# Tote-carrying mobile robot for warehouse picking

**Who needs it and why**
- Warehouse integrators order it from our catalogue and fit it out for each site.
- Pickers lose their time walking. The robot drives to a storage bay, shows what to pick, takes a scan of the item and drives on.

**What it carries**
- Six folding totes, 440 × 325 mm and 254 mm high.
- 100 kg including totes. The picking software keeps each tote to 17 kg.
- At least 150 mm of hand room above every tote, and no rim above 1.7 m.
- Sites must be able to rearrange the shelves with hand tools.

**Size and mass**
- At most 600 mm wide and 1 m long overall, turning on the spot within a 1.2 m circle.
- Up to 250 mm above the floor it must enter parking bays 500 mm wide.
- At most 75 kg without totes.
- Screen centre between 1.2 and 1.5 m high.

**Duty**
- Dry indoor concrete, ramps of 3 degrees, steps of 3 mm.
- At least 1 m/s on the level.
- An 8 hour shift on one charge, driving half the time and half laden on average.
- 24 V supply, as on our other vehicles.

**Safety**
- Detection of people ahead, speed monitoring and emergency stop to performance level d.
- Stops from full speed within 1.2 m, and holds on a ramp without power.
- One person can push it away with a dead battery.
- A 100 N push at the top shelf must not tip it, empty or full.

**Service**
- Battery and fuses are changed with the shelves in place.

**Making it**
- 400 a year.
- We are a sheet-metal and assembly shop. Plate comes in stock gauges only, and our injection press takes parts up to 200 mm.

# The design

**Six totes over a narrow foot**

The totes set the upper half. Two tiers of three are 3 × 325 = 975 mm long before any frame. Two totes end to end the long way take 880 mm; with two 28 mm pipes and a 48 mm mast that is 984 mm, and the scanner still has to hang somewhere. So I lay the totes with their 440 mm side across, two to a tier, on three tiers. The uprights stand 500 by 710 mm apart. A tier pitch of 484 mm leaves 199 mm above the lower totes, and the top rims end at 1527 mm.

The parking bay keeps the foot narrow: 450 mm over the bumpers, under a 531 mm rack. That costs sideways stability, and I come back to it. Both ends of the base are arcs about the turning centre, so they sweep no extra floor as it turns.

A welded rack would be stiffer, but no site could rearrange it. I use ribbed 28 mm aluminium pipe and bought split connectors, each closed by one M5 screw.

**Keeping two tyres on the floor**

My mass budget is 61 kg. The sum of the pieces comes nearer 67 kg, so I size for 167 kg laden. A 3 degree ramp pulls with 167 × 9.81 × sin 3° = 86 N, and rolling takes about 30 N. On two wheels of 85 mm radius that is 4.9 N·m each; starting at 0.4 m/s² raises it to 7.8.

Two driven wheels in the middle and four corner casters turn on the spot. Six rigid wheels fail at the foot of a ramp. The casters stand 246 mm ahead of the drive axle and 235 mm behind it, so the gap under the drive wheels is 246 × 235 / 481 × tan 3° = 6.3 mm. Something must be sprung. Sprung casters would let the tall rack rock at every stop, so the body stands rigidly on its casters and the drive wheels move, 7 mm up and 10 mm down.

A swing arm is simple, but drive torque works on it: 5 N·m on a 120 mm arm changes the tyre load by 42 N. I choose a vertical slide instead. Each wheel's aluminium carrier rides on two hardened 16 mm rods in 70 mm ball bushings. Two springs of 3.9 N/mm, compressed from 77 to 62.3 mm, give 114 N. With the unit's own 5.8 kg the tyre presses down with about 171 N, whatever the payload. Climbing then asks for a friction of 116 / 342 = 0.34, and starting on the ramp for 183 / 342 = 0.54. At the ramp's foot the tyre keeps about 122 N and climbing asks for 0.47, or 0.54 once 2 mm of tread has worn off. Rubber on dry concrete should give that, but it has to be tested. Starting there would ask for 183 / 244 = 0.75, so the controller must pull away more gently; how gently has to be worked out.

A geared motor in line with the wheel would reach into the middle, where the battery lies. A gearless hub motor stays inside the 170 mm wheel: 6 N·m rated, 18 peak, 135 rpm, so 1.2 m/s. Its fixed axle is C45, clamped on two flats. A 6005 bearing locates the wheel and a 6002 floats. Allowing 230 N upward and 140 N sideways at the tyre, the axle sees 26 N·m at the clamp, or about 39 MPa.

**Stopping, and being pushed**

A spring-applied brake of 6 N·m sits on each axle; holding on the ramp takes 86 × 0.085 / 2 = 3.7. Both close when power fails. A latching lever in each wheel arch opens its brake by hand, and then about 30 N moves the laden robot on the level.

A safety lidar looks out through a slot round the front, between shell and cover. The safety relay has its own speed sensor on each wheel. Nothing looks backward, so reversing is limited to 0.05 m/s behind contact edges on the rear bumper and on the scanner's cradle, which is the rearmost point.

The mast is a 100 × 48 mm extrusion with the stop button, scanner and tablet. A 100 N push at the screen puts about 121 N·m on its foot. The four M8 screws stand in two rows 168 mm apart, so each takes some 360 N. The tablet tilts 15 degrees up and 10 back; a 20 N touch at its top edge is 2.8 N·m, or 140 N of friction at the one clamp screw 20 mm from the pivot; its tightening torque is still to be set.

**Plates, skins and pipes**

The chassis is laser-cut S355: a 4.76 mm floor plate with 3.04 mm plates, most of them bent, standing in its slots. Tabs place them, so the welding jig stays simple. A bridge carries the front casters, two brackets the rear ones, and two side frames hold the tops of the rods. Four posts carry a 6.35 mm aluminium deck, and four clamps hold the rack to it.

The shells and the cover are far too large for our injection press. At 400 a year thermoformed ABS suits them: 3 mm walls, drafted sides and routed openings. Lenses, hub caps and the camera bezel are small enough to mould, at most 140 mm across. The bumpers are pressed rubber, hollow, with a ribbon switch and foam inside. Each tyre is vulcanised onto its turned aluminium hub, with two grooves as keys.

Motor, drive, battery, brakes, casters, lidar, computer and switchgear are bought, the electrical ones for 24 V. Each motor has one 8.5 mm hybrid lead with a slack loop for the wheel's travel. The mast's cables run inside it, but for the scanner's coiled lead. The rear shell's switch, socket, button and lights share one harness and one plug.

**How it goes together**

The chassis is welded and powder-coated first. Each drive unit is built on the bench and slid in under the side frame's flange with its springs held down. The rods are 1 mm shorter than their gap, and a shim picked for each takes up the frame's tolerance. Casters, bumpers, mast, electrics, front shell, deck and cover follow. The rack is squared on a jig and bolted on, and the rear shell goes on last.

The battery comes out downward through a hatch, with the robot on a stand. That stand isn't in the model yet; it must hold the robot some 115 mm up without letting it tip. The rear shell draws back on its harness loop to bare the three main fuses. Both work with the rack on. The power and control boards do not: for them the rack and deck must come off, and the cover must slide up the mast. I accept that for the boards, because they need no regular care, but not for a fuse. So the power board has none: the 5 A logic fuse, one of the three on the rail, lies in the same line and carries about 4 A at most.

**Against the brief**

- Totes, hand room, rim height: met; six, 199 mm, 1527 mm.
- Overall size: met; 531 mm wide and 0.90 m long, over markers and contact edge.
- Turning circle: met; the front rack corners sweep 1.07 m.
- Parking bay: met, 450 mm; the rack starts at 270 mm, above the bay's 250.
- Mass: met by estimate, 61 to 67 kg; to be weighed.
- Screen height: met, 1.36 to 1.37 m over the tilt.
- Shelf changes with hand tools: met.
- Payload of 100 kg: to be tested. I estimate up to 740 N on a front caster crossing a step, of the 785 N it is rated for.
- Speed: met, 1.2 m/s.
- Ramp: torque met, 4.9 of 6 N·m climbing and 7.8 of 18 peak starting. Grip and the 3 mm step are to be tested.
- Stopping: 1.2² / (2 × 0.8) = 0.9 m plus reaction time; to be tested.
- Shift: 672 Wh × 0.9 / 69 W = 8.8 h at the stated duty, to be tested; less when always laden and moving. Below 91 % of its capacity an aged pack falls short, so a larger one or a replacement limit must be settled.
- 24 V supply: met.
- Performance level d: relay and speed sensors are rated for it; the whole chain is to be assessed.
- Holding without power, and pushing by hand: met by calculation; up the ramp it takes 116 N. With both brakes latched open 86 − 30 = 56 N rolls it down, so chocks and a warning must be added.
- Battery and fuses with the shelves on: met for the fuses, all three are on the rail; the battery waits for its stand.
- Stock gauges: met for the steel and the deck. The aluminium hatch, tray and slot liner are drawn in steel gauges and must be matched to our aluminium stock.
- 100 N push: missed sideways with empty totes. With the casters swung inward, 74 kg × 9.81 × 0.12 m / 1.29 m = 68 N tips it. Full, I estimate 130 N. Fore and aft I estimate about 110 N when empty, leaning on its springs; with so little in hand, that is to be tested. Before release the stance must be widened by glides that catch the sideways lean but clear ramp crests and 3 mm steps, until the robot has withstood 100 N sideways with empty totes. How far out and how low they stand has to be worked out, because the robot is already moving when it leans onto them; the model doesn't have them yet.

Two more weak spots. Turning on the spot fully laden needs an estimated 31 N·m to swing the casters round, and the tyres give 2 × 171 × 0.6 × 0.19 = 39 N·m; a laden prototype must prove it. With only the front totes full, a stop down a ramp lifts the rear casters by about 2 mm, so the picking software must keep the three front totes together within 17 kg of the three rear ones. The brief promises only 17 kg a tote, so the buyer has yet to be asked for this. On slopes the controller keeps to 0.4 m/s and brakes at 0.4 m/s², which takes 0.4² / (2 × 0.4) = 0.2 m plus reaction time.

design.py (build123d, millimetres) builds the pieces and their assembly, and ends with product, the parts list, where each made piece names the folder of its shop programs. Its other words: bodies: what moves as one, the first standing still; joins: how the copies of a body hold; joints: a tree, each at 0 in the pose drawn; stops: copies that meet at the end of a range; rolls: how it runs on the floor; springs: their two ends; cables: drawn only; order: each copy with the way it comes from, and how far; show: about six seconds of the product at work; along: threaded on before the wire is fixed; carries: the load of its use; yearly: how many are made in a year; spec: the ratings, loads, sizes and flows of such a product; drives: what moves each axis; tools: tool points with their payload. Part 1 of 4:

FILE: design.py
"""100: a tote-carrying picking robot on four casters and two sprung, braked hub motors. It leads with -y, so +x is its left."""

import functools
import math

from build123d import *


CUT, KEEP = Mode.SUBTRACT, Mode.INTERSECT
STAND = (Align.CENTER, Align.CENTER, Align.MIN)
HANG = (Align.CENTER, Align.CENTER, Align.MAX)
UP, DOWN, LEFT, RIGHT, FRONT, BACK = (0, 0, 1), (0, 0, -1), (1, 0, 0), (-1, 0, 0), (0, -1, 0), (0, 1, 0)
CLEAR = {3: 3.4, 4: 4.5, 5: 5.5, 6: 6.6, 8: 9}  # clearance holes
PITCH = {3: 0.5, 4: 0.7, 5: 0.8, 6: 1, 8: 1.25}
CLINCH = {4: 5.4, 5: 6.4, 6: 8.7}  # holes for self-clinching nuts
COUNTERSINK = {5: 11.2, 6: 13.5, 8: 18}  # for ISO 10642

# Stock gauges and their inner bend radii
PLATE, PLATE_R = 3.04, 4
SHEET, SHEET_R = 1.9, 2.5
THIN, THIN_R = 1.52, 1.6
FLOOR_T, THICK, NUT_PLATE_T = 4.76, 6.35, 9.53

# Shells: both ends are arcs about the turning centre
END_R, CORNER_R, SIDE_X = 343, 85, 218
WALL = 3
SHELL_Z, SHELL_TOP, SHELL_DRAFT, SHELL_EDGE = 64, 184, 1.5, 5
SEAM = 0.6
ARCH_R = 93  # wheel arches, clear of the tyres over the suspension's whole travel
SCALLOP_AT, SCALLOP_D = (-92, 116), 64  # in one edge of each arch, for a finger on the brake's release lever
HATCH_X, HATCH_Y, HATCH_R = 170, 290, 70  # opening in the shells' top
LIDAR_NOTCH, MAST_NOTCH = (72, 318), (108, 332)  # width and reach
COVER_Z, COVER_INSET, COVER_DRAFT, COVER_EDGE = 184.6, 3.5, 3, 6
SLOT_TOP, SLOT_END = 216, -96
COVER_SCREWS = [(x, y) for x in (-170, 170) for y in (-250, 0, 250)]
BUMPER_Z, BUMPER_PROUD, BUMPER_END, BUMPER_FLANGE = 35, 7, ARCH_R, 5
BEAD_TOP, BUMPER_COLLAR = 57, 1.5  # above its bead the bumper steps back behind the shell's foot
BUMPER_WALL, BUMPER_BACK, BUMPER_INNER = 2.3, 11.5, 23  # the bead's skin, and how far its back and its flange lie inside the shell's foot
RIBBON_T, FOAM_T, EDGE_Z, EDGE_W, EDGE_LEAD_Y, EDGE_LEAD_Z = 3.2, 10, 36, 14, -104, 47.5  # ribbon switch and foam in the hollow bead, and the switch's lead
RIBBON_INSET = BUMPER_WALL - BUMPER_PROUD
FOAM_INSET = RIBBON_INSET + RIBBON_T
BUMPER_SCREWS = [(s * x, y) for s in (-1, 1) for x, y in ((58, -321), (98, -311), (201, -180), (201, -120))]  # none lies under the mast
BUMPER_SHOULDER = (5, 4)  # of its screws, which squeeze the flange by a fifth
LIGHT_ANGLE, LIGHT_Z, LIGHT_W, LIGHT_H = 32, 168, 318, 22
LIGHT_TIP, LIGHT_HEEL, LIGHT_END = -88, -54, 32
LENS_BOSSES = [(-52, 0), (14, 0)]
OVAL_Z, OVAL_W, OVAL_H, OVAL_DEPTH, OVAL_RIM, WINDOW_T = 110, 50, 76, 7, 1.5, 2
PANEL_HOLE = 22.5  # IEC 60947-5-1 mounting hole
PANEL_Z, PANEL_YS = 140, {"switch": 171, "socket": 206, "reset": 136}  # main switch, charge socket and reset button on the right side

# Chassis
FLOOR_Z, FLOOR_INSET = BUMPER_Z, FOAM_INSET + FOAM_T
FLOOR_TOP = FLOOR_Z + FLOOR_T
CASTER_H, CASTER_D, CASTER_TRAIL, CASTER_HOLES, CASTER_WELL = 100, 63, 18, 48, 103
FRONT_CASTERS, REAR_CASTERS = [(-130, -246), (130, -246)], [(-147, 235), (147, 235)]  # as far out as they can swing inside the floor plate
FRONT_TURN, REAR_TURN = 30, 55  # their plates look out toward the corners
BRIDGE_TOP = CASTER_H + PLATE
BRIDGE_X, BRIDGE_Y, BRIDGE_LEG_END, BRIDGE_RIB_X, BRIDGE_RIB_END = 191, 148, 236, 54, 305
BRACKET_HALF, BRACKET_LEG_END, BRACKET_NOSE, BRACKET_TAB = 59, 12, 36, -35  # from a rear caster's axis
FRAME_X, FRAME_FLANGE_X, FRAME_FRONT, FRAME_BACK, FRAME_WINDOW = 88, 132, -88, 170, (92, 52)
FRAME_TAIL = REAR_CASTERS[1][1] - (BRACKET_HALF - (REAR_CASTERS[1][0] - FRAME_X - PLATE) * math.sin(math.radians(REAR_TURN))) / math.cos(math.radians(REAR_TURN))  # where it meets the caster's bracket
CROSS_WALL_Y, CROSS_WALL_TOP, CROSS_WINDOW, CROSS_WINDOW_Z = 94, 183, (156, 60), 142
TAB, TAB_DEPTH, TAB_PLAY = 20, 4, 0.25  # tabs in the floor plate's slots place the plates for welding
BULKHEAD_TABS, RIB_TABS, FRAME_TABS, WALL_TABS = (-110, 110), (-285, -175), (-115, 140), (-45, 45)
FRONT_POSTS, REAR_POSTS = [(-152, -174), (152, -174)], [(-106, 156), (106, 156)]
POST_D, POST_L, SHORT_POST_L = 16, 150, 63
POST_TAP, STANDOFF_TAP = (8, 20, 25), (4, 12, 15)  # thread, its depth, the hole's depth
DECK_Z = BRIDGE_TOP + POST_L
FRAME_TOP = DECK_Z - SHORT_POST_L
DECK_TOP = DECK_Z + THICK
COVER_TOP = DECK_TOP + WALL
END_STANDOFFS, SIDE_STANDOFFS = [(-72, -305), (72, -305)], [(-185, -115), (185, -115)]
SHELL_SCREWS = END_STANDOFFS + SIDE_STANDOFFS
ACCESS_D = 12  # plugged holes in the cover, over the rear shell's screws
SHORT_STANDOFF, LONG_STANDOFF, STANDOFF_AF = SHELL_TOP - WALL - BRIDGE_TOP, SHELL_TOP - WALL - FLOOR_TOP, 10

# Hub motor: z runs outward from the inboard face of its cover
TYRE_D, TYRE_W, TRACK = 170, 40, 380
AXLE_Z = TYRE_D / 2
TYRE_Z, TYRE_KEYS, TYRE_KEY = 16, (24, 44), (4, 1.5)  # two grooves in the rim key the tread
WHEEL_X = TRACK / 2 - TYRE_W / 2 - TYRE_Z
HUB_D, HUB_BORE, HUB_FACE, HUB_FLOOR, HUB_BOSS_D, HUB_BOSS_TOP = 146, 128, 57, 50, 48, 61.8
HUB_COVER_T, HUB_SPIGOT_Z, HUB_COVER_BOSS, HUB_COVER_TOP, HUB_SCREW_R, HUB_SCREWS = 5, 8, 57, 21, 68.5, 6
SQUARE_AF, SQUARE_D, SQUARE_Z = 44, 52, -9  # the square on the cover that drives the brake's disc
HUB_TAP = (4, 11, 14)
HUB_CAP_D, HUB_CAP_H, HUB_CAP_SCREW_R, HUB_CAP_SCREWS = 140, 7, 42, 3
BIG_BEARING, SMALL_BEARING = (25, 47, 12), (15, 32, 9)  # 6005 and 6002, both with C3 clearance
SHAFT_CLIP, BORE_CLIP = (23.9, 1.3, 1.2), (49.5, 2, 1.75)  # DIN 471 25 and DIN 472 47: the groove's diameter and width, the ring's thickness
SEAL, SEAL_TRACK_Z, RELIEF_D = (22, 35, 6), -14, 42
WAVE_T = 0.8
AXLE_END, AXLE_TIP, AXLE_D, AXLE_FLATS, AXLE_BORE, AXLE_BORE_END = -60, 58.5, 20, 17, 10, 30
BEARING_SEAT_Z, COLLAR_Z, COLLAR_D = 1, HUB_COVER_T + BIG_BEARING[2], 31
SEAT_Z, SEAT_END, SEAT_D, NECK_D = 32, 46, 22, 19
KEY_W, KEY_L, KEY_DEPTH = 6, 12, 3.5  # DIN 6885 A
LEAD_HOLE, LEAD_Z = 7, 26.5
ROTOR_Z, ROTOR_END, AIR_GAP_R, POLES, TEETH = 13, 45, 57, 30, 27
HEAD_SCREWS = [(24, 17), (12, 27)]
BRAKE_D, BRAKE_L, BRAKE_DISC, BRAKE_SCREW_Y, BRAKE_THREAD = 90, 22, (76, 4), 36, 11
CAM_Z, CAM_T, CAM_R, CAM_LUG = -16, 4, 41, 72  # the brake's release ring
LEVER_R, LEVER_W, LEVER_TIP, LEVER_SCREWS, LEVER_REST, LEVER_THROW = 103, 16, 61, [(0, -54), (0, -66)], 12, 15
SPEED_RING, SPEED_SEAT_Z = (94, 118, 2), 1  # a second encoder, which only the safety relay reads
SENSOR, SENSOR_Y, SENSOR_SCREW, SENSOR_GAP, SENSOR_TAP = (40, 12, 5), 53, 14, 0.5, (3, 9, 12)

# Suspension. The body stands on its four casters. Each drive wheel rides on two rods, and two springs of 3.9 N/mm and its own weight press it down with 170 N, whatever the load.
BUMP, DROOP = 7, 10  # up for the crest of a 3 degree ramp, and down for its foot, on worn tyres too
BUFFER_D, BUFFER_H, BUFFER_STUD = 25, 12, 10
ROD_D, ROD_Y, ROD_TAP = 16, 74, (6, 17, 21)
ROD_SHIM = (6.1, 12, 1)  # DIN 988 6 x 12, under each rod: picked to fill the gap that the welded and coated frame leaves
ROD_Z = FLOOR_TOP + ROD_SHIM[2]
ROD_L = FRAME_TOP - PLATE - ROD_Z
BUSH, BUSH_CLIP = (ROD_D, 28, 70), (27, 1.6, 1.5, 53)  # LM16LUU; its grooves' diameter and width, the rings' thickness, and the length over both grooves
CARRIER_X, CARRIER_W, CARRIER_L, CARRIER_H, CARRIER_R, CARRIER_TAP = 112, 36, 184, 49.8, 6, (6, 15, 19)
CARRIER_Z = FLOOR_TOP + BUFFER_H + DROOP
CARRIER_TOP = CARRIER_Z + CARRIER_H
BUSH_Z = CARRIER_Z + (CARRIER_H - BUSH[2]) / 2
NOTCH_W, AXLE_SLOT, LEAD_IN = 56, AXLE_D + 0.1, 0.4
CAP_L, CAP_T, CAP_GAP, CAP_SCREWS = 54, 7.94, 0.4, (20, 37)
SPRING_SEAT = (17, 30, 3)  # ISO 7089 16
SPRING_D, SPRING_WIRE, SPRING_COILS, SPRING_FREE = 26.5, 2.8, 12, 77
SPRING_Z = BUSH_Z + BUSH[2] + SPRING_SEAT[2]
SPRING_L = FRAME_TOP - PLATE - SPRING_Z
BUMP_BORE, BUMP_D, BUMP_L = ROD_D - 0.4, 19.6, SPRING_L - BUMP

# Electrics
BATTERY, BATTERY_Y, BATTERY_STEP, BATTERY_PLAY = (110, 200, 145), -38, (30, 36), 0.5
BATTERY_TOP = FLOOR_Z + BATTERY[2]
HATCH_SCREW_X, HATCH_SCREW_PITCH = 70, 164
STRAP_W, STRAP_Y, STRAP_SCREW_X, STRAP_PLAY = 60, -15, 70, 0.5
PAD_X, PAD_W, PAD_T, PAD_FREE = 38, 24, 4, 6
RAIL_Y, RAIL_L, RAIL_SCREW_X = 158, 164, 60
CHARGE_FUSE_X, LOGIC_FUSE_X, FUSE_X, CONTACTOR_X, RELAY_X, TERMINAL_X = -70, -51.5, -33, -5.5, 35.5, 68.5
MODULE_H, MODULE_ROW = 58, 30
RELAY, RELAY_ROWS, RELAY_PITCH = (45, 99, 114), ((43, 85), (31, 100)), 5  # each row of terminals: how far from the middle, how high
DRIVE, DRIVE_Y, DRIVE_HOLES = (150, 86, 31), -199, (138, 56)
LIDAR_Y, LIDAR_Z, LIDAR_HOLES, LIDAR_FOOT_X, LIDAR_HEAD = -282, 140, (40, 28), 46, 50
CAMERA_BACK, CAMERA_SCREW_Z, CAMERA_FOOT_Y, CAMERA_SCREW_X = -305, 89, -285, 8
SPEAKER_AT, SPEAKER_HOLES = (146, -115), 36
TRAY_BACK, TRAY_SCREW_X, TRAY_SCREW_YS = 136, 123, (-46, 120)
TRAY_TOP = FRAME_TOP + SHEET
GROMMETS, GROMMET_HOLE = [(-70, -62), (70, -62)], 32
COMPUTER, COMPUTER_AT, COMPUTER_HOLES = (116, 100, 44), (-47, 30), (60, 80)
BOARD_T, BOARD_R, BOARD_HOLE, BOARD_POST, BOARD_POST_D = 1.6, 2, 3.2, 8, 4.2
POWER_BOARD, POWER_AT = (110, 76), (70, 2)
CONTROL_BOARD, CONTROL_AT = (96, 66), (70, 88)
LIGHT_BOARD, LIGHT_BOARD_X, LIGHT_BOARD_HOLE, LIGHT_PLUG = (82, 16), -19, 2.7, (0, -3.5)
LIGHT_BOARD_HOLES = [(x - LIGHT_BOARD_X, y) for x, y in LENS_BOSSES]
POWER_PLUGS = {"in": (-36, -28), "computer": (-38, 28), "relay": (-12, -28), "lidar": (14, -28), "drive": (36, -28), "control": (14, 28), "tablet": (-12, 28)}
CONTROL_PLUGS = {"supply": (-28, -25), "computer": (-10, -25), "drive": (10, -25), "battery": (28, -25), "speaker": (41, 0), "relay": (41, 14),
                 "light 1": (-27, 25), "light 2": (-9, 25), "light 3": (9, 25), "light 4": (27, 25)}
ANTENNA, ANTENNA_X = (18, 70, 5), 195
MOTOR_LEAD_D, MOTOR_LEAD_X, CLIP_Y = 8.5, 66, -109
SOCKET_AT, SOCKET_L, SOCKET_FLANGE, PLUG_L, HARNESS_CLIP = (122, 146), 20, 3, 34, (-182, 178)  # the rear shell's plug, in the right side frame

# Mast and head
MAST_W, MAST_D, MAST_WALL, MAST_FRONT, MAST_TOP, MAST_R = 100, 48, 2.5, 281, 1260, (6, 20)
MAST_Y, MAST_BACK = MAST_FRONT + MAST_D / 2, MAST_FRONT + MAST_D
MAST_PORT, MAST_PORT_THREAD = (43.5, -6), 16  # screw ports of the extrusion
MAST_Z, MAST_BOLT_X, MAST_BOLT_Z, MAST_CABLE_Z, MAST_CABLE_D = 50, 28, (66, 234), 150, 22
FOOT_W, FOOT_BOLTS, FOOT_DECK_SCREWS = 130, [(x, y) for x in (-45, 45) for y in (234, 262)], [(-50, 259), (50, 259)]
STOP_BUTTON_Z = 1238
CAP_TOP = MAST_TOP + THICK
TILT_W, TILT_D, TILT_PLAY, TILT_CABLE_X, TILT_CABLE_D = 80, 36, 1, 15, 12
TILT_SCREWS = [(x, y) for x in (-27, 27) for y in (-10, 10)]
PIVOT_Z, PIVOT_SHOULDER, PIVOT_HOLE, CLAMP_R = 1286, (6, 5), 5.1, 20
TABLET_LEAN, TILT_UP, TILT_BACK = 15, 15, 10
HOLDER_Y, TABLET_Z, TABLET_PLUG_Z, COIL_X = 27, 73, -22, -72  # from the pivot, as the tablet leans, but the plug's height from the tablet's middle
TABLET, VESA = (210, 14, 135), 75
CRADLE_Z, CRADLE_SCREW_X, CRADLE_SCREW_Z, SCANNER_Y = 1078, 21, 1098, 40
CRADLE_W, CRADLE_L, CRADLE_LIP, CRADLE_HOLE, CRADLE_SLIT = 60, 81, 20, (38, 50), 8
CRADLE_EDGE, CRADLE_LEAD_Z, CRADLE_BUSH_D = (15, 16), 1066, 8  # the contact edge on the cradle's lip, high and deep, and its lead's way into the mast
MAST_RIB = (9, 6.5)  # two ribs inside the back wall take the cradle's screws

# Rack
PIPE_D, PIPE_CORE, PIPE_BORE, RIB_W, RIB_NECK = 28, 23, 20.4, 11, 8.4
RACK_X, RACK_FRONT, RACK_BACK, BEARER_X = 250, -455, 255, 95  # the rear rails stand 12 clear of the mast
TIER_0, TIER_PITCH, GUARD = 288, 484, 32
TIERS = [TIER_0 + k * TIER_PITCH for k in range(3)]
UPRIGHT_Z, UPRIGHT_L = TIER_0 - PIPE_D / 2, 1112
REACH = 35  # from a pipe's axis to the end of the pipe that is joined to it
JAW_SCREW_X, JAW_SCREW_Y, JAW_SLIT, JAW_RIDGE = 26.5, -8.5, 1, 3
CROSS_L, LONG_L, STUB_L = 2 * (RACK_X - REACH), RACK_BACK - RACK_FRONT - 2 * REACH, 40
MARKER_T, SHORT_MARKER, SIDE_MARKER, LONG_MARKER = 1.2, 150, 210, 420
SHELF_T, SHELF_NOTCH, SHELF_HOLE, SHELF_ACCESS = 3, 18, 12, 40  # the boards lie between each tier's two rails
CLAMP_YS, CLAMP_L, CLAMP_W, CLAMP_FOOT, CLAMP_SCREW_Y, CLAMP_SCREW_X, CLAMP_BOLT_Z = (-240, 190), 50, 24, 6, 15, 25, 11
CLAMP_PLAY = 0.3  # across the rib, so that a clamp slides along it until its screw is tightened
CARD, CARD_T, CARD_AT = (126, 188), 2, (-199, 1281)
TOTE, TOTE_RIM, TOTE_BASE, TOTE_HINGE, TOTE_Y = (440, 325, 254), 58, 29, 109, -95
RACK_Y = (RACK_FRONT + RACK_BACK) / 2
TOTE_YS = [TOTE_Y + s * (TOTE[1] + 2) / 2 for s in (-1, 1)]

# The frames of the front left light, the camera recess and the left wheel
LIGHT_WAY = Vector(math.sin(math.radians(LIGHT_ANGLE)), -math.cos(math.radians(LIGHT_ANGLE)), 0)
LIGHT_PLANE = Plane(LIGHT_WAY * LIGHT_W + Vector(0, 0, LIGHT_Z), x_dir=Vector(UP).cross(LIGHT_WAY), z_dir=LIGHT_WAY)
OVAL_PLANE = Plane((0, (OVAL_Z - SHELL_Z) * math.tan(math.radians(SHELL_DRAFT)) - END_R, OVAL_Z), x_dir=LEFT, z_dir=FRONT).rotated((-SHELL_DRAFT, 0, 0)).offset(-OVAL_DEPTH)
WHEEL_PLANE = Plane((WHEEL_X, 0, AXLE_Z), x_dir=UP, z_dir=LEFT)


def grid(w, h, x=0, y=0):
    """The four corners of a hole pattern."""
    return [(x + i * w / 2, y + j * h / 2) for i in (-1, 1) for j in (-1, 1)]


def board_holes(size, x=0, y=0):
    return grid(size[0] - 10, size[1] - 10, x, y)


def ring(r, count, start=0):
    return [(r * math.cos(a), r * math.sin(a)) for a in (math.radians(start + 360 * k / count) for k in range(count))]


def opposite(points):
    """The same places at the other end of the robot."""
    return [(-x, -y) for x, y in points]


def holes(plane, points, d, depth=None):
    """Drills into the part that is being built: right through, or so deep below the plane."""
    with Locations(plane), Locations(*points):
        Cylinder(d / 2, depth or 2000, align=HANG if depth else (Align.CENTER,) * 3, mode=CUT)


def tapped_hole(plane, points, d, thread, depth):
    """A blind thread, and under it the tap drill's hole with its point."""
    core = (d - PITCH[d]) / 2
    hole = turned([(0, 0), (d / 2, 0), (d / 2, -thread), (core, -thread), (core, -depth), (0, -depth - 0.6 * core)])
    with Locations(plane), Locations(*points):
        add(hole, mode=CUT)


def polygon(points, r=0):
    with BuildSketch() as s:
        Polygon(*points, align=None)
        if r:
            fillet(s.vertices(), r)
    return s.sketch


def oblong(w, h, r=0, x=0, y=0):
    with BuildSketch() as s, Locations((x, y)):
        RectangleRounded(w, h, r) if r else Rectangle(w, h)
    return s.sketch


def oval(w, h):
    with BuildSketch() as s:
        SlotOverall(h, w, rotation=90)
    return s.sketch


def turned(profile):
    """A body of revolution about z through (radius, z) points."""
    with BuildPart() as p:
        revolve(Plane.XZ * polygon(profile), Axis.Z)
    return p.part


def bent(points, t, r):
    """The section of a bent strip: one face runs through the points, and the metal lies to its left."""
    line = [Vector(*q) for q in points]
    ways = [(b - a).normalized() for a, b in zip(line, line[1:])]
    lefts = [Vector(-w.Y, w.X) for w in ways]
    other = [q + (a + b) * (t / (1 + a.dot(b))) for q, a, b in zip(line, [lefts[0], *lefts], [*lefts, lefts[-1]])]
    with BuildSketch() as s:
        Polygon(*[(q.X, q.Y) for q in line + other[::-1]], align=None)
        for k in range(1, len(line) - 1):
            outer, inner = (line[k], other[k]) if ways[k - 1].cross(ways[k]).Z > 0 else (other[k], line[k])
            fillet(s.vertices().sort_by_distance(inner)[0], r)
            fillet(s.vertices().sort_by_distance(outer)[0], r + t)
    return s.sketch


def plan(inset=0):
    """The base's outline, so far inside the foot of the shell."""
    with BuildSketch() as s:
        Circle(END_R - inset)
        Rectangle(2 * (SIDE_X - inset), 3 * END_R, mode=KEEP)
        fillet(s.vertices(), CORNER_R - inset)
    return s.sketch


@functools.cache
def tub(z0, z1, inset, draft, edge=0):
    """A drafted body on the base's outline with a rounded top edge."""
    with BuildPart() as p:
        extrude(Plane.XY.offset(z0) * plan(inset), z1 - z0, taper=draft)
        if edge:
            fillet(p.edges().group_by(Axis.Z)[-1], edge)
    return p.part


def skin(depth, plane):
    """All that lies deeper than this under the shell's side, in a plane's coordinates."""
    return plane.location.inverse() * tub(SHELL_Z - 40, SHELL_TOP + 40, depth - 40 * math.tan(math.radians(SHELL_DRAFT)), SHELL_DRAFT)


# ---- Shells, lights and bumpers

def light_window(inset=0):
    """A light's outline: square at its outer end, slanted at its inner one."""
    h = LIGHT_H / 2 - inset
    slope = (LIGHT_HEEL - LIGHT_TIP) / LIGHT_H
    heel = (LIGHT_TIP + LIGHT_HEEL) / 2 + inset * math.hypot(1, slope)
    return polygon([(heel - slope * h, h), (heel + slope * h, -h), (LIGHT_END - inset, -h), (LIGHT_END - inset, h)], max(2.6 - inset, 1))


def hatch(notch):
    """The opening in a shell's top, with a notch for the lidar or the mast."""
    with BuildSketch() as s:
        Rectangle(2 * HATCH_X, 2 * HATCH_Y)
        Rectangle(notch[0], 2 * notch[1])
        fillet(s.vertices().filter_by(lambda v: abs(v.X) > HATCH_X - 1), HATCH_R)
        fillet(s.vertices().filter_by(lambda v: abs(v.X) < notch[0] / 2 + 1), 12)
    return s.sketch


def arch():
    with BuildSketch() as s, Locations((0, AXLE_Z - ARCH_R)):
        SlotOverall(4 * ARCH_R, 2 * ARCH_R, rotation=90)
    return s.sketch


def half_shell(notch):
    """What the two shells share, drawn at the front."""
    with BuildPart() as p:
        add(tub(SHELL_Z, SHELL_TOP, 0, SHELL_DRAFT, SHELL_EDGE))
        add(tub(SHELL_Z, SHELL_TOP - WALL, WALL, SHELL_DRAFT, SHELL_EDGE - WALL), mode=CUT)
        split(bisect_by=Plane.XZ.offset(SEAM / 2))
        extrude(Plane.XY.offset(SHELL_TOP - 10) * hatch(notch), 20, mode=CUT)
        extrude(Plane.YZ * arch(), SIDE_X + 5, both=True, mode=CUT)
        holes(Plane.YZ, [SCALLOP_AT], SCALLOP_D, SIDE_X + 5)
        window = extrude(LIGHT_PLANE * light_window(), 40, mode=Mode.PRIVATE)
        add([window, window.mirror(Plane.YZ)], mode=CUT)
        holes(Plane.XY.offset(SHELL_TOP), SHELL_SCREWS, CLEAR[5], 10)
    return p.part


def oval_hole():
    return oval(OVAL_W + 2 * OVAL_RIM + 0.8, OVAL_H + 2 * OVAL_RIM + 0.8)


def make_front_shell():
    with BuildPart() as p:
        add(half_shell(LIDAR_NOTCH))
        extrude(Plane((0, 20 - END_R, OVAL_Z), x_dir=LEFT, z_dir=FRONT) * oval_hole(), 30, mode=CUT)
    return p.part


def make_rear_shell():
    with BuildPart() as p:
        add(half_shell(MAST_NOTCH))
        holes(Plane.YZ.offset(SIDE_X), [(-y, PANEL_Z) for y in PANEL_YS.values()], PANEL_HOLE, 20)
    return p.part


def mast_outline(grow=0):
    with BuildSketch() as s:
        Rectangle(MAST_W + 2 * grow, MAST_D + 2 * grow)
        fillet(s.vertices().group_by(Axis.Y)[0], MAST_R[0] + grow)
        fillet(s.vertices().group_by(Axis.Y)[-1], MAST_R[1] + grow)
    return s.sketch


def cover_windows():
    """Openings for the mast and the four rack clamps."""
    clamps = [oblong(CLAMP_W + 32, CLAMP_L + 6, 5, s * (BEARER_X + 11), y) for s in (-1, 1) for y in CLAMP_YS]
    return [Pos(0, MAST_Y) * mast_outline(1), *clamps]


def make_top_cover():
    """Its skirt meets the shell at the rear and stops above the lidar's slot at the front."""
    with BuildPart() as p:
        add(tub(COVER_Z, COVER_TOP, COVER_INSET, COVER_DRAFT, COVER_EDGE))
        add(tub(COVER_Z, DECK_TOP, COVER_INSET + WALL, COVER_DRAFT, COVER_EDGE - WALL), mode=CUT)
        extrude(Plane.XY.offset(SLOT_TOP) * oblong(3 * SIDE_X, END_R, y=SLOT_END - END_R / 2), -50, mode=CUT)
        for window in cover_windows():
            extrude(Plane.XY.offset(DECK_TOP - 10) * window, 20, mode=CUT)
        holes(Plane.XY, COVER_SCREWS, CLEAR[5])
        holes(Plane.XY, opposite(SHELL_SCREWS), ACCESS_D)
    return p.part


def make_slot_liner():
    """The black floor and back wall of the lidar's slot."""
    half, rise = SIDE_X - 14, DECK_Z - SHELL_TOP - 2
    with BuildPart() as p:
        extrude(plan(9), THIN)
        split(bisect_by=Plane.XZ.offset(7 - SLOT_END))
        extrude(Plane.YZ * bent([(SLOT_END - 8, 0), (SLOT_END, 0), (SLOT_END, rise)], THIN, THIN_R), half, both=True)
        holes(Plane.XY, [(0, LIDAR_Y)], LIDAR_HEAD + 3)
        holes(Plane.XY, FRONT_POSTS, POST_D + 3)
        holes(Plane.XY, SHELL_SCREWS, CLEAR[4])
    return p.part


def band(outer, inner, z0, z1, end):
    """A strip round the front between two insets of the base's outline."""
    with BuildPart() as p:
        extrude(Plane.XY.offset(z0) * plan(outer), z1 - z0)
        extrude(plan(inner), z1, mode=CUT)
        split(bisect_by=Plane.XZ.offset(end))
    return p.part


def bumper_groove():
    """The hollow of the bead, open below, and a notch for the switch's lead."""
    with BuildPart() as p:
        extrude(Plane.XY.offset(BUMPER_Z) * plan(RIBBON_INSET), BEAD_TOP - BUMPER_WALL - BUMPER_Z)
        fillet(p.edges().group_by(Axis.Z)[-1], BUMPER_PROUD - BUMPER_WALL)
        extrude(plan(FLOOR_INSET), BEAD_TOP, mode=CUT)
        split(bisect_by=Plane.XZ.offset(BUMPER_END))
        extrude(Plane.XY.offset(BUMPER_Z) * oblong(8, 5, 0, SIDE_X - FLOOR_INSET, EDGE_LEAD_Y), EDGE_Z + EDGE_W - BUMPER_Z)
    return p.part


def bumper_body():
    low = BUMPER_Z - 3
    with BuildPart() as p:
        extrude(Plane.XY.offset(low) * plan(-BUMPER_PROUD), BEAD_TOP - low)
        fillet(p.edges().group_by(Axis.Z)[-1], BUMPER_PROUD)
        fillet(p.edges().group_by(Axis.Z)[0], 8)
        split(bisect_by=Plane.XY.offset(BUMPER_Z))
        extrude(Plane.XY.offset(BEAD_TOP) * plan(BUMPER_COLLAR), SHELL_Z - BEAD_TOP - 0.5)
        extrude(Plane.XY.offset(BEAD_TOP) * plan(BUMPER_COLLAR + WALL), 30, mode=CUT)
        extrude(Plane.XY.offset(FLOOR_TOP) * plan(FLOOR_INSET - 2), -20, mode=CUT)
        extrude(Plane.XY.offset(FLOOR_TOP + BUMPER_FLANGE) * plan(BUMPER_BACK), 30, mode=CUT)
        extrude(plan(BUMPER_INNER), SHELL_Z, mode=CUT)
        split(bisect_by=Plane.XZ.offset(BUMPER_END))
        holes(Plane.XY, BUMPER_SCREWS, BUMPER_SHOULDER[0] + 0.5)
        holes(Plane.XY, FRONT_CASTERS + opposite(REAR_CASTERS), CASTER_WELL)
    return p.part


def make_bumper():
    """A hollow contact edge round the floor plate: its skin closes the ribbon switch in the first millimetre, and the foam behind that gives way until the shell is reached."""
    with BuildPart() as p:
        add(bumper_body())
        add(bumper_groove(), mode=CUT)
    return p.part


def make_ribbon_switch():
    with BuildPart() as p:
        add(band(RIBBON_INSET, FOAM_INSET, EDGE_Z, EDGE_Z + EDGE_W, BUMPER_END + 3))
    return p.part


def make_bumper_foam():
    with BuildPart() as p:
        add(band(FOAM_INSET, FLOOR_INSET, EDGE_Z, EDGE_Z + EDGE_W, 3 - EDGE_LEAD_Y))
    return p.part


def lens_hollow():
    with BuildPart() as p:
        extrude(light_window(2), 30, taper=1)
        add(skin(2, LIGHT_PLANE), mode=KEEP)
    return p.part


LENS_FLANGE_LOW = -LIGHT_H / 2 - 6


def make_lens():
    """A diffusing lens, flush with the shell, with a flange behind it and two bosses for the light board."""
    left, right, top, low = LIGHT_TIP - 2, LIGHT_END + 5, LIGHT_H / 2, LENS_FLANGE_LOW
    with BuildPart() as flange:
        extrude(polygon([(left, low), (right, low), (right, top), (left, top)], 3), 30, taper=1)
        add(skin(WALL, LIGHT_PLANE), mode=KEEP)
    with BuildPart() as p:
        extrude(light_window(0.1), 30, taper=1)
        add(flange.part)
        add(skin(WALL + 2, LIGHT_PLANE), mode=CUT)
        add(lens_hollow(), mode=CUT)
        with Locations(*LENS_BOSSES):
            Cone(2.4, 2.9, 28, align=STAND)
        add(skin(0, LIGHT_PLANE), mode=KEEP)
        with Locations(*LENS_BOSSES):
            Cone(0.9, 0.82, 7, align=STAND, mode=CUT)
    return p.part


def make_mirrored_lens():
    with BuildPart() as p:
        add(make_lens())
        mirror(about=Plane.YZ, mode=Mode.REPLACE)
    return p.part


def make_camera_bezel():
    """The funnel of the oval recess, with a flange behind the shell."""
    with BuildPart() as p:
        extrude(oval(OVAL_W + 13, OVAL_H + 13), OVAL_DEPTH, taper=2)
        add(skin(WALL, OVAL_PLANE), mode=KEEP)
        extrude(oval(OVAL_W + 2 * OVAL_RIM + 0.3, OVAL_H + 2 * OVAL_RIM + 0.3), OVAL_DEPTH + 1, taper=2)
        add(skin(0, OVAL_PLANE), mode=KEEP)
        extrude(Plane.XY.offset(OVAL_DEPTH) * oval(OVAL_W, OVAL_H), -OVAL_DEPTH - 1, taper=24, mode=CUT)
    return p.part


def make_camera_window():
    with BuildPart() as p:
        extrude(oval(OVAL_W + 6, OVAL_H + 6), WINDOW_T)
    return p.part


# ---- Mast and head

def mast_section():
    with BuildSketch() as s:
        add(mast_outline())
        add(mast_outline(-MAST_WALL), mode=CUT)
        for side in (-1, 1):
            with Locations((side * MAST_PORT[0], MAST_PORT[1])):
                Circle(4.6)
                Circle(2.1, mode=CUT)
            add(oblong(6, 2, 0, side * (MAST_PORT[0] - 3), MAST_PORT[1]), mode=CUT)
            add(oblong(*MAST_RIB, 1, side * CRADLE_SCREW_X, (MAST_D - MAST_RIB[1]) / 2))
    return s.sketch


MAST_PORTS = [(-MAST_PORT[0], MAST_PORT[1]), MAST_PORT]
MAST_BOLTS = [(x, z) for x in (-MAST_BOLT_X, MAST_BOLT_X) for z in MAST_BOLT_Z]


def make_mast():
    front, back = Plane.XZ.offset(MAST_D / 2), Plane((0, MAST_D / 2, 0), x_dir=RIGHT, z_dir=BACK)
    with BuildPart() as p:
        extrude(Plane.XY.offset(MAST_Z) * mast_section(), MAST_TOP - MAST_Z)
        holes(Plane.XY.offset(MAST_TOP), MAST_PORTS, 5, MAST_PORT_THREAD)
        holes(front, MAST_BOLTS, CLEAR[8], 4)
        holes(front, [(0, MAST_CABLE_Z)], MAST_CABLE_D + 2, 4)
        holes(back, [(0, STOP_BUTTON_Z)], PANEL_HOLE, 4)
        holes(back, [(0, CRADLE_LEAD_Z)], CRADLE_BUSH_D, 4)
        holes(back, [(x, CRADLE_SCREW_Z) for x in (-CRADLE_SCREW_X, CRADLE_SCREW_X)], 4, MAST_RIB[1] + 1)
    return p.part


def make_mast_cap():
    with BuildPart() as p:
        extrude(mast_outline(2), THICK)
        holes(Plane.XY, MAST_PORTS, CLEAR[5])
        holes(Plane.XY, TILT_SCREWS, 5)
        holes(Plane.XY, [(TILT_CABLE_X, 0)], TILT_CABLE_D + 2)
        with Locations(Plane.XY.offset(THICK)), Locations(*MAST_PORTS):
            CounterSinkHole(CLEAR[5] / 2, COUNTERSINK[5] / 2, counter_sink_angle=90)
    return p.part


def make_tilt_base():
    """A channel on the mast cap. The holder is clamped to its left ear; the right one stands back, so that no ear is drawn across a gap."""
    z, left, right, half = PIVOT_Z - CAP_TOP, TILT_W / 2, TILT_PLAY - TILT_W / 2, TILT_D / 2
    top = z + CLAMP_R + 10
    with BuildPart() as p:
        extrude(Plane.XZ * bent([(right, top), (right, 0), (left, 0), (left, top)], PLATE, PLATE_R), half, both=True)
        with BuildSketch(Plane.YZ) as ear:
            Polygon((-half, 0), (half, 0), (half, z), (7, top), (-7, top), (-half, z), align=None)
            fillet(ear.vertices().group_by(Axis.Y)[-1], 8)
        extrude(amount=TILT_W, both=True, mode=KEEP)
        holes(Plane.YZ, [(0, z)], PIVOT_HOLE)
        holes(Plane.YZ.offset(left), [(0, z + CLAMP_R)], CLINCH[5], PLATE)
        holes(Plane.XY.offset(PLATE), TILT_SCREWS, CLEAR[5], PLATE)
        holes(Plane.XY, [(TILT_CABLE_X, 0)], TILT_CABLE_D)
    return p.part


def make_tablet_holder():
    """The tablet's back plate (VESA 75), about its pivot; the ends of the arc slot stop the tilt."""
    half, low, high, short = TILT_W / 2 + PLATE, -11, CLAMP_R + 6.5, 0.6
    with BuildPart() as p:
        with BuildSketch(Plane.XZ.offset(-HOLDER_Y)):
            add(oblong(2 * half - 2 * (PLATE + PLATE_R) - 2, TABLET_Z - low, 0, 0, (TABLET_Z + low) / 2))
            add(oblong(VESA + 22, VESA + 12, 4, 0, TABLET_Z))
        extrude(amount=PLATE)
        extrude(Plane.XY.offset(low) * bent([(half, -11), (half, HOLDER_Y), (-half, HOLDER_Y), (-half, -11)], PLATE, PLATE_R), high - low)
        fillet(p.edges().filter_by(Axis.X).group_by(Axis.Y)[0], 6)
        holes(Plane.YZ, [(0, 0)], PIVOT_SHOULDER[0] + 0.3)
        with BuildSketch(Plane.YZ):
            SlotArc(Edge.make_circle(CLAMP_R, start_angle=90 - TABLET_LEAN - TILT_BACK + short, end_angle=90 - TABLET_LEAN + TILT_UP - short), 5.6)
        extrude(amount=half, mode=CUT)
        holes(Plane.XZ, grid(VESA, VESA, 0, TABLET_Z), CLEAR[4])
        holes(Plane.XZ, [(TILT_CABLE_X, TABLET_Z + TABLET_PLUG_Z)], 18)
    return p.part


def make_tablet():
    """A rugged 8 inch tablet: its back lies on y = 0, with a grip at each end."""
    w, t, h = TABLET
    with BuildPart() as p:
        extrude(Plane.XZ * oblong(w - 8, h - 6, 8), -t + 2)
        for side in (-1, 1):
            extrude(Plane.XZ * oblong(18, h, 8, side * (w / 2 - 9)), -t - 2)
        fillet(p.edges().filter_by(Plane.XZ).group_by(Axis.Y)[-1], 2)
        extrude(Plane.XZ.offset(-t + 3) * oblong(w - 44, h - 19, 2), -2, mode=CUT)
        holes(Plane.XZ, grid(VESA, VESA), 4, 7)
        extrude(Plane.XZ * oblong(12, 10, 2, TILT_CABLE_X, TABLET_PLUG_Z), 4)
        extrude(Plane.XY.offset(3 - h / 2) * oblong(12, 7, 2, COIL_X, 6), -8)
    return p.part


def make_tablet_screen():
    with BuildPart() as p:
        extrude(Plane.XZ.offset(3 - TABLET[1]) * oblong(TABLET[0] - 46, TABLET[2] - 21, 1), -1)
    return p.part


def make_scanner_cradle():
    """The scanner hangs in it by its head, and its lead leaves by the slit. Its lip is the robot's rearmost point, and carries a contact edge."""
    with BuildPart() as p:
        extrude(Plane.YZ * bent([(0, CRADLE_SCREW_Z - CRADLE_Z + 9), (0, -PLATE), (CRADLE_L, -PLATE), (CRADLE_L, CRADLE_LIP)], PLATE, PLATE_R), CRADLE_W / 2, both=True)
        extrude(oblong(*CRADLE_HOLE, 14, 0, SCANNER_Y), 20, both=True, mode=CUT)
        extrude(oblong(CRADLE_W, CRADLE_SLIT, 0, -CRADLE_W / 2, SCANNER_Y), 20, both=True, mode=CUT)
        fillet(p.edges().filter_by(Axis.Z).filter_by(lambda e: abs(e.center().Y - SCANNER_Y) < CRADLE_SLIT), 3)
        fillet(p.edges().filter_by(Axis.Y).filter_by(lambda e: e.center().Z > 10), 5)
        holes(Plane.XZ.offset(1), [(x, CRADLE_SCREW_Z - CRADLE_Z) for x in (-CRADLE_SCREW_X, CRADLE_SCREW_X)], CLEAR[4], 5)
    return p.part


def make_cradle_edge():
    """A hollow rubber profile with its switch in the nose; it stands on y = 0."""
    high, deep = CRADLE_EDGE
    with BuildPart() as p:
        with BuildSketch(Plane.YZ) as s:
            add(oblong(deep, high, 0, deep / 2))
            fillet(s.vertices().group_by(Axis.X)[-1], 7)
        extrude(amount=CRADLE_W / 2, both=True)
        fillet(p.edges().filter_by(lambda e: abs(e.center().X) > 1 and e.center().Y > 1), 2)
        extrude(Plane.YZ * oblong(deep - 6, high - 4, 3, deep / 2 - 1.5), CRADLE_W / 2 - 3, both=True, mode=CUT)
    return p.part


def make_scanner():
    """A corded barcode scanner: head above z = 0, handle below."""
    with BuildPart() as p:
        for z, w, d, y in ((0, 52, 62, 0), (14, 66, 68, 1), (30, 66, 68, 1), (42, 48, 50, -3)):
            with BuildSketch(Plane.XY.offset(z)), Locations((0, y)):
                RectangleRounded(w, d, 0.3 * w)
        loft()
        for z, w, d, y in ((0, 33, 46, 0), (-18, 29, 36, -3), (-44, 31, 38, 0), (-58, 22, 26, 2)):
            with BuildSketch(Plane.XY.offset(z)), Locations((0, y)):
                RectangleRounded(w, d, 0.42 * w)
        loft()
        extrude(Plane.XZ.offset(-31) * oblong(34, 16, 4, 0, 24), -10, mode=CUT)
        extrude(Plane.XZ.offset(-10) * oblong(12, 18, 4, 0, -14), -11)
    return p.part


def panel_part(head):
    """A 22 mm panel unit: its face bears on z = 0, and its threaded barrel and contact block lie below."""
    return turned([*head, (11, 0), (11, -14), (10, -14), (10, -30), (0, -30)])


def make_stop_button():
    with BuildPart() as p:
        add(panel_part([(0, 21), (8, 20.5), (13, 18.5), (15, 15), (15, 11), (9, 10), (9, 6), (14, 5), (14, 0)]))
    return p.part


def make_main_switch():
    with BuildPart() as p:
        add(panel_part([(0, 3), (13, 3), (14.5, 2), (14.5, 0)]))
        extrude(Plane.XY.offset(3) * oval(6, 22), 4, taper=8)
    return p.part


def make_charge_socket():
    """Its three female contacts lie deep in a keyed insulator."""
    with BuildPart() as p:
        add(panel_part([(0, 2), (7.5, 2), (7.5, -9), (9, -9), (9, 3), (13, 3), (14.5, 2), (14.5, 0)]))
        holes(Plane.XY.offset(2), ring(4.5, 3, 90), 2.6, 14)
        holes(Plane.XY.offset(2), [(0, -7.5)], 3, 11)
    return p.part


def make_reset_button():
    with BuildPart() as p:
        add(panel_part([(0, 2.5), (9.5, 2.2), (9.5, 1), (10, 1), (10, 3), (13, 3), (14.5, 2), (14.5, 0)]))
    return p.part


def make_shell_socket():
    """The chassis half of the rear shell's connector; its live contacts are sunk."""
    with BuildPart() as p:
        add(turned([(0, SOCKET_FLANGE), (14.5, SOCKET_FLANGE), (14.5, 0), (11, 0), (11, -14), (10, -14), (10, -SOCKET_L), (0, -SOCKET_L)]))
        add(sleeve(15, 20, 10, SOCKET_FLANGE))
    return p.part


def make_shell_plug():
    with BuildPart() as p:
        add(turned([(0, 10), (10, 10), (10, 0), (13, 0), (13, 14), (11, 16), (11, 24), (7, PLUG_L), (0, PLUG_L)]))
    return p.part


def make_ring_nut():
    with BuildPart() as p:
        with BuildSketch():
            RegularPolygon(14.5, 8, rotation=22.5)
            Circle(11, mode=CUT)
        extrude(amount=5)
    return p.part

# ---- Rack and totes

def rib(grow=0):
    """The dovetail of a rack pipe, pointing along x."""
    root, top = PIPE_CORE / 2 - 1.5, PIPE_D / 2 + grow
    return polygon([(root, -RIB_NECK / 2 - grow), (root + 1, -RIB_NECK / 2 - grow), (top - 1.4, -RIB_W / 2 - grow), (top, -RIB_W / 2 - grow),
                    (top, RIB_W / 2 + grow), (top - 1.4, RIB_W / 2 + grow), (root + 1, RIB_NECK / 2 + grow), (root, RIB_NECK / 2 + grow)])


def pipe_outline():
    with BuildSketch() as s:
        Circle(PIPE_CORE / 2)
        with PolarLocations(0, 4):
            add(rib())
        Circle(PIPE_D / 2 + 0.2, mode=KEEP)
    return s.sketch


def pipe_section():
    with BuildSketch() as s:
        add(pipe_outline())
        Circle(PIPE_BORE / 2, mode=CUT)
        Rectangle(PIPE_D - 3.4, 5, mode=CUT)
        Rectangle(5, PIPE_D - 3.4, mode=CUT)
    return s.sketch


def pipe(length):
    with BuildPart() as p:
        extrude(pipe_section(), length)
    return p.part


def make_upright():
    return pipe(UPRIGHT_L)


def make_cross_rail():
    return pipe(CROSS_L)


def make_long_rail():
    return pipe(LONG_L)


def make_stub():
    return pipe(STUB_L)


def make_connector():
    """A split die-cast pipe connector: its halves rock on a ridge between screw and spigot, so the screw closes the jaws on a rib of the pipe on the z axis and spreads the spigot in the next pipe."""
    with BuildPart() as p:
        with BuildSketch(Plane.YZ.offset(REACH - 17)):
            Circle(PIPE_D / 2)
        extrude(amount=17)
        extrude(Plane.YZ.offset(10.5) * oblong(18, PIPE_D - 2, 2), 10)
        with BuildSketch(Plane.YZ.offset(REACH)):
            Circle(PIPE_BORE / 2)
        extrude(amount=16)
        chamfer(p.edges().group_by(Axis.X)[-1], 1)
        extrude(pipe_outline(), PIPE_D, both=True, mode=CUT)
        extrude(oblong(2 * (REACH - JAW_RIDGE), JAW_SLIT), PIPE_D, both=True, mode=CUT)
        extrude(oblong(REACH, JAW_SLIT, 0, 1.5 * REACH), PIPE_D, both=True, mode=CUT)
        seat, screw = Plane.XZ.offset(-JAW_SCREW_Y), [(JAW_SCREW_X, 0)]
        holes(seat.offset(6), screw, 13, 6)
        holes(seat, screw, CLEAR[5], -JAW_SCREW_Y)
        holes(seat, screw, 5)
    return p.part


def make_pipe_cap():
    """Two barbs on its plug grip the pipe's bore."""
    plug = PIPE_BORE / 2 - 0.15
    barbs = [q for z in (-3, -6.5) for q in ((plug, z), (plug + 0.4, z), (plug, z - 2))]
    with BuildPart() as p:
        add(turned([(0, 3.5), (10, 3.2), (13, 2.2), (PIPE_D / 2, 1), (PIPE_D / 2, 0), (plug, 0), *barbs, (plug - 0.7, -10), (8.7, -10), (8.7, 1), (0, 1)]))
    return p.part


def marker_section():
    with BuildSketch() as s:
        Circle(PIPE_D / 2 + 0.2 + MARKER_T)
        add(polygon([(0, 0), (20, -14), (20, 14)]), mode=KEEP)
        with BuildSketch(mode=CUT):
            Circle(PIPE_D / 2 + 0.2)
            Rectangle(PIPE_D, 2 * PIPE_D, mode=KEEP)
    return s.sketch


def marker(length):
    """A self-adhesive cushion strip on a rib; its colour tells the picker the tier."""
    with BuildPart() as p:
        extrude(marker_section(), length)
    return p.part


def make_short_marker():
    return marker(SHORT_MARKER)


def make_side_marker():
    return marker(SIDE_MARKER)


def make_long_marker():
    return marker(LONG_MARKER)


def rack_clamp_section():
    """Jaws for a bearer's lower rib, a slit between them, and a foot on one side."""
    axis, half = TIER_0 - DECK_TOP, CLAMP_W / 2
    with BuildSketch() as s:
        add(polygon([(-half, 0), (CLAMP_SCREW_X + 10, 0), (CLAMP_SCREW_X + 10, CLAMP_FOOT), (half, CLAMP_FOOT), (half, axis - 14), (8, axis - 11), (-8, axis - 11), (-half, axis - 14)], 1))
        add([Pos(s * CLAMP_PLAY / 2, axis) * pipe_outline() for s in (-1, 1)], mode=CUT)
        add(oblong(3, 14, 1.4, 0, 10), mode=CUT)
    return s.sketch


def make_rack_clamp():
    with BuildPart() as p:
        extrude(Plane.XZ * rack_clamp_section(), CLAMP_L / 2, both=True)
        holes(Plane.YZ, [(0, CLAMP_BOLT_Z)], 5)
        holes(Plane((-CLAMP_W / 2, 0, 0), x_dir=FRONT, z_dir=RIGHT), [(0, CLAMP_BOLT_Z)], CLEAR[5], CLAMP_W / 2)
        holes(Plane.XY, [(CLAMP_SCREW_X, y) for y in (-CLAMP_SCREW_Y, CLAMP_SCREW_Y)], CLEAR[6])
    return p.part


def make_shelf_board():
    """It lies on the bearers and the lower rails; the guard rails hold it down and the uprights in place."""
    w, d = 2 * RACK_X, RACK_BACK - RACK_FRONT
    with BuildPart() as p:
        with BuildSketch() as s:
            Rectangle(w + RIB_W, d + RIB_W)
            with Locations(*grid(w, d)):
                Rectangle(2 * SHELF_NOTCH, 2 * SHELF_NOTCH, mode=CUT)
            fillet(s.vertices(), 4)
        extrude(amount=SHELF_T)
    return p.part


def make_bottom_board():
    """A shelf board with holes over the rack's screws, and finger holes over the plugs of the rear shell's side screws."""
    with BuildPart() as p:
        add(make_shelf_board())
        holes(Plane.XY, [(x, y - RACK_Y) for x, y in CLAMP_SCREWS], SHELF_HOLE)
        holes(Plane.XY, [(x, y - RACK_Y) for x, y in opposite(SIDE_STANDOFFS)], SHELF_ACCESS)
    return p.part


def make_code_card():
    with BuildPart() as p:
        extrude(oblong(*CARD, 5), CARD_T)
    return p.part


def make_tote_rim():
    """The top frame of a 25 L folding tote, with its lid pockets, label panels and hand holds."""
    w, d, h = TOTE
    with BuildPart() as p:
        extrude(Plane.XY.offset(h - TOTE_RIM) * oblong(w, d, 9), TOTE_RIM)
        for side in (-1, 1):
            extrude(Plane.YZ.offset(side * (w / 2 - 2)) * polygon([(-75, h - TOTE_RIM + 5), (-55, h - TOTE_RIM - 24), (55, h - TOTE_RIM - 24), (75, h - TOTE_RIM + 5)]), 2, both=True)
        extrude(oblong(w - 28, d - 28, 3), h, mode=CUT)
        for i, j in grid(2, 2):
            with Locations((i * (w / 2 - 27), j * d / 2, h - 28)):
                Box(27, 18, 48, mode=CUT)
            with Locations((i * w / 2, j * (d / 2 - 52), h - 28)):
                Box(16, 56, 44, mode=CUT)
        for side in (-1, 1):
            extrude(Plane.YZ.offset(side * w / 2) * oblong(104, 30, 8, 0, h - 34), 10, both=True, mode=CUT)
            extrude(Plane.XZ.offset(side * d / 2) * oblong(w - 94, 50, 0, 0, h - 28), 1.5, both=True, mode=CUT)
    return p.part


def make_tote_walls():
    """Its clear walls; the long ones fold at a hinge half-way up, and the short ones are ribbed."""
    w, d, top = TOTE[0] - 8, TOTE[1] - 8, TOTE[2] - TOTE_RIM
    with BuildPart() as p:
        extrude(Plane.XY.offset(TOTE_BASE) * oblong(w - 6, d - 6, 2), top - TOTE_BASE)
        for side in (-1, 1):
            face = Plane.XZ.offset(side * (d / 2 - 3))
            with BuildSketch(face):
                for low, high in ((TOTE_BASE + 9, TOTE_HINGE - 17), (TOTE_HINGE + 17, top - 7)):
                    add(oblong(342, high - low, 9, 0, (low + high) / 2))
                    add(oblong(338, high - low - 4, 7, 0, (low + high) / 2), mode=CUT)
            extrude(amount=1, both=True)
            with BuildSketch(face):
                for z in (-8, 8):
                    add(oblong(w - 12, 3, 0, 0, TOTE_HINGE + z))
                for x in (-186, -120, 0, 120, 186):
                    add(oblong(28, 16, 0, x, TOTE_HINGE))
                for x in (-211, -195, 195, 211):
                    add(oblong(3, top - TOTE_BASE, 0, x, (top + TOTE_BASE) / 2))
                for x, z in [(x, z) for x in (-203, 203) for z in (58, 152)]:
                    add(oblong(14, 12, 0, x, z))
            extrude(amount=3, both=True)
            with BuildSketch(Plane.YZ.offset(side * (w / 2 - 3))):
                for y in (-146, -118, -90, 90, 118, 146):
                    add(oblong(3, top - TOTE_BASE, 0, y, (top + TOTE_BASE) / 2))
            extrude(amount=3, both=True)
        extrude(oblong(w - 10, d - 10), top, mode=CUT)
    return p.part


def make_tote_base():
    w, d, _ = TOTE
    with BuildPart() as p:
        extrude(oblong(w - 30, d - 30, 6), 8)
        extrude(Plane.XY.offset(8) * oblong(w - 2, d - 2, 8), TOTE_BASE - 8)
        extrude(Plane.XY.offset(11) * oblong(w - 22, d - 22, 3), TOTE_BASE, mode=CUT)
        with Locations((-w / 2, 0, TOTE_BASE - 10), (w / 2, 0, TOTE_BASE - 10)), GridLocations(0, 70, 1, 4):
            Box(12, 58, 13, mode=CUT)
    return p.part


# ---- Chassis

CASTERS = [at for side in zip(FRONT_CASTERS, REAR_CASTERS) for at in side]
CASTER_PLACES = [Pos(x, y) * Rot(0, 0, math.copysign(FRONT_TURN if y < 0 else REAR_TURN, -x * y)) for x, y in CASTERS]
CASTER_SCREWS = [tuple((place * Pos(q)).position)[:2] for place in CASTER_PLACES for q in grid(CASTER_HOLES, CASTER_HOLES)]
BRIDGE_CASTER_NUTS, BRACKET_CASTER_NUTS = [q for q in CASTER_SCREWS if q[1] < 0], [q for q in CASTER_SCREWS if q[1] > 0]
BRACKETS = CASTER_PLACES[1::2]
POSTS = FRONT_POSTS + REAR_POSTS
LONG_STANDOFFS = SIDE_STANDOFFS + opposite(SHELL_SCREWS)
BUFFERS = [(CARRIER_X, 0), (-CARRIER_X, 0)]
CARRIER_BORES = [(0, -ROD_Y), (0, ROD_Y)]
RODS = [(x, y) for x, _ in BUFFERS for _, y in CARRIER_BORES]
HATCH_SCREWS = grid(2 * HATCH_SCREW_X, HATCH_SCREW_PITCH, 0, BATTERY_Y)
STRAP_SCREWS = grid(2 * STRAP_SCREW_X, STRAP_W - 24, 0, STRAP_Y)
RAIL_SCREWS = [(-RAIL_SCREW_X, RAIL_Y), (RAIL_SCREW_X, RAIL_Y)]
SPEAKER_SCREWS = grid(SPEAKER_HOLES, SPEAKER_HOLES, *SPEAKER_AT)[::3]
DRIVE_SCREWS = grid(*DRIVE_HOLES, 0, DRIVE_Y)
LIDAR_FEET = grid(2 * LIDAR_FOOT_X, 22, 0, LIDAR_Y)
CAMERA_FEET = [(-CAMERA_SCREW_X, CAMERA_FOOT_Y), (CAMERA_SCREW_X, CAMERA_FOOT_Y)]
TRAY_SCREWS = [(x, y) for x in (TRAY_SCREW_X, -TRAY_SCREW_X) for y in TRAY_SCREW_YS]
CLAMP_SCREWS = [(s * (BEARER_X + CLAMP_SCREW_X), y + k * CLAMP_SCREW_Y) for s in (-1, 1) for y in CLAMP_YS for k in (-1, 1)]
POWER_POSTS = board_holes(POWER_BOARD, *POWER_AT)
CONTROL_POSTS = board_holes(CONTROL_BOARD, *CONTROL_AT)


def wheel_well(side):
    """Room for a wheel with its brake."""
    inner = CARRIER_X + CARRIER_W / 2 - 2
    return oblong(SIDE_X, TYRE_D - 4, 6, side * (inner + SIDE_X / 2))


def tab_slots():
    across = [(x, -BRIDGE_Y - PLATE / 2) for x in BULKHEAD_TABS] + [(x, CROSS_WALL_Y + PLATE / 2) for x in WALL_TABS]
    along = [(s * (x + PLATE / 2), y) for s in (-1, 1) for x, ys in ((FRAME_X, FRAME_TABS), (BRIDGE_RIB_X, RIB_TABS)) for y in ys]
    size = TAB + 2 * TAB_PLAY, PLATE + 2 * TAB_PLAY
    slanted = [place * oblong(*size[::-1], 0, s * (BRACKET_HALF - PLATE / 2), BRACKET_TAB) for place in BRACKETS for s in (-1, 1)]
    return [oblong(*size, 0, *at) for at in across] + [oblong(*size[::-1], 0, *at) for at in along] + slanted


def tabs(places):
    """Under the lower edge of a plate that stands on the floor plate."""
    with BuildSketch() as s:
        with Locations(*[(at, FLOOR_TOP - TAB_DEPTH / 2) for at in places]):
            Rectangle(TAB, TAB_DEPTH)
        chamfer(s.vertices().group_by(Axis.Y)[0], 1)
    return s.sketch


def make_floor_plate():
    with BuildPart() as p:
        with BuildSketch():
            add(plan(FLOOR_INSET))
            add([wheel_well(1), wheel_well(-1), *tab_slots()], mode=CUT)
            add(oblong(BATTERY[0] + 2 * BATTERY_PLAY, BATTERY[1] + 2 * BATTERY_PLAY, 6, 0, BATTERY_Y), mode=CUT)
        extrude(amount=FLOOR_T)
        holes(Plane.XY, CASTERS, CASTER_WELL)
        holes(Plane.XY, RODS + FOOT_BOLTS, CLEAR[6])
        holes(Plane.XY, END_STANDOFFS + POSTS, 12)  # for the driver
        holes(Plane.XY, LONG_STANDOFFS, CLEAR[4])
        holes(Plane.XY, [(SPEAKER_AT[0] + x, SPEAKER_AT[1] + y) for x, y in [(0, 0), *ring(12, 6)]], 7)
        holes(Plane.XY, BUFFERS, 6)
        holes(Plane.XY, HATCH_SCREWS, 5)
        holes(Plane.XY, BUMPER_SCREWS + opposite(BUMPER_SCREWS) + STRAP_SCREWS + RAIL_SCREWS, 4)
        holes(Plane.XY, SPEAKER_SCREWS, 3)
    return p.part


def make_front_bridge():
    """A shelf over the front casters, on two legs and a bulkhead."""
    bend = PLATE + PLATE_R
    flat, start = BRIDGE_X - bend - 3, BRIDGE_Y + bend + 3
    with BuildPart() as p:
        with BuildSketch(Plane.XY.offset(CASTER_H)):
            add(plan(22))
            add(oblong(2 * flat, END_R, 0, 0, -start - END_R / 2), mode=KEEP)
        extrude(amount=PLATE)
        extrude(Plane.XZ.offset(start) * bent([(BRIDGE_X, FLOOR_TOP), (BRIDGE_X, BRIDGE_TOP), (-BRIDGE_X, BRIDGE_TOP), (-BRIDGE_X, FLOOR_TOP)], PLATE, PLATE_R), BRIDGE_LEG_END - start)
        extrude(Plane.YZ * bent([(-BRIDGE_Y, FLOOR_TOP), (-BRIDGE_Y, BRIDGE_TOP), (-start - 5, BRIDGE_TOP)], PLATE, PLATE_R), flat, both=True)
        extrude(Plane.XZ.offset(BRIDGE_Y) * tabs(BULKHEAD_TABS), PLATE)
        extrude(oblong(44, 60, 5, 0, CAMERA_BACK - 23), BRIDGE_TOP, mode=CUT)
        holes(Plane.XY, BRIDGE_CASTER_NUTS, CLINCH[6])
        holes(Plane.XY, FRONT_POSTS, CLEAR[8])
        holes(Plane.XY, END_STANDOFFS, CLEAR[4])
        holes(Plane.XY, DRIVE_SCREWS + LIDAR_FEET + CAMERA_FEET, CLINCH[4])
    return p.part


def make_bridge_rib():
    """It props the shelf beside a caster, as far forward as the caster can swing."""
    back, cut = -BRIDGE_Y - PLATE, PLATE_R + 2
    with BuildPart() as p:
        with BuildSketch(Plane.YZ):
            Polygon((-BRIDGE_RIB_END, FLOOR_TOP), (back, FLOOR_TOP), (back, CASTER_H - cut), (back - cut, CASTER_H), (-BRIDGE_RIB_END, CASTER_H), align=None)
            add(tabs(RIB_TABS))
        extrude(amount=PLATE)
    return p.part


def make_caster_bracket():
    """A shelf over a rear caster, on three legs; y looks out toward the corner."""
    flat = BRACKET_HALF - PLATE - PLATE_R - 3
    nose = [(flat, BRACKET_LEG_END + 6), (CASTER_HOLES / 2 + 10, BRACKET_NOSE)]
    with BuildPart() as p:
        extrude(Plane.XY.offset(CASTER_H) * polygon([(-flat, 0), (flat, 0), *nose, *[(-x, y) for x, y in nose[::-1]]], 4), PLATE)
        extrude(Plane.XZ.offset(flat) * bent([(BRACKET_HALF, FLOOR_TOP), (BRACKET_HALF, BRIDGE_TOP), (-BRACKET_HALF, BRIDGE_TOP), (-BRACKET_HALF, FLOOR_TOP)], PLATE, PLATE_R), -flat - BRACKET_LEG_END)
        extrude(Plane.YZ * bent([(0, BRIDGE_TOP), (-BRACKET_HALF, BRIDGE_TOP), (-BRACKET_HALF, FLOOR_TOP)], PLATE, PLATE_R), flat, both=True)
        for x in (-BRACKET_HALF, BRACKET_HALF - PLATE):
            extrude(Plane.YZ.offset(x) * tabs([BRACKET_TAB]), PLATE)
        holes(Plane.XY, grid(CASTER_HOLES, CASTER_HOLES), CLINCH[6])
    return p.part
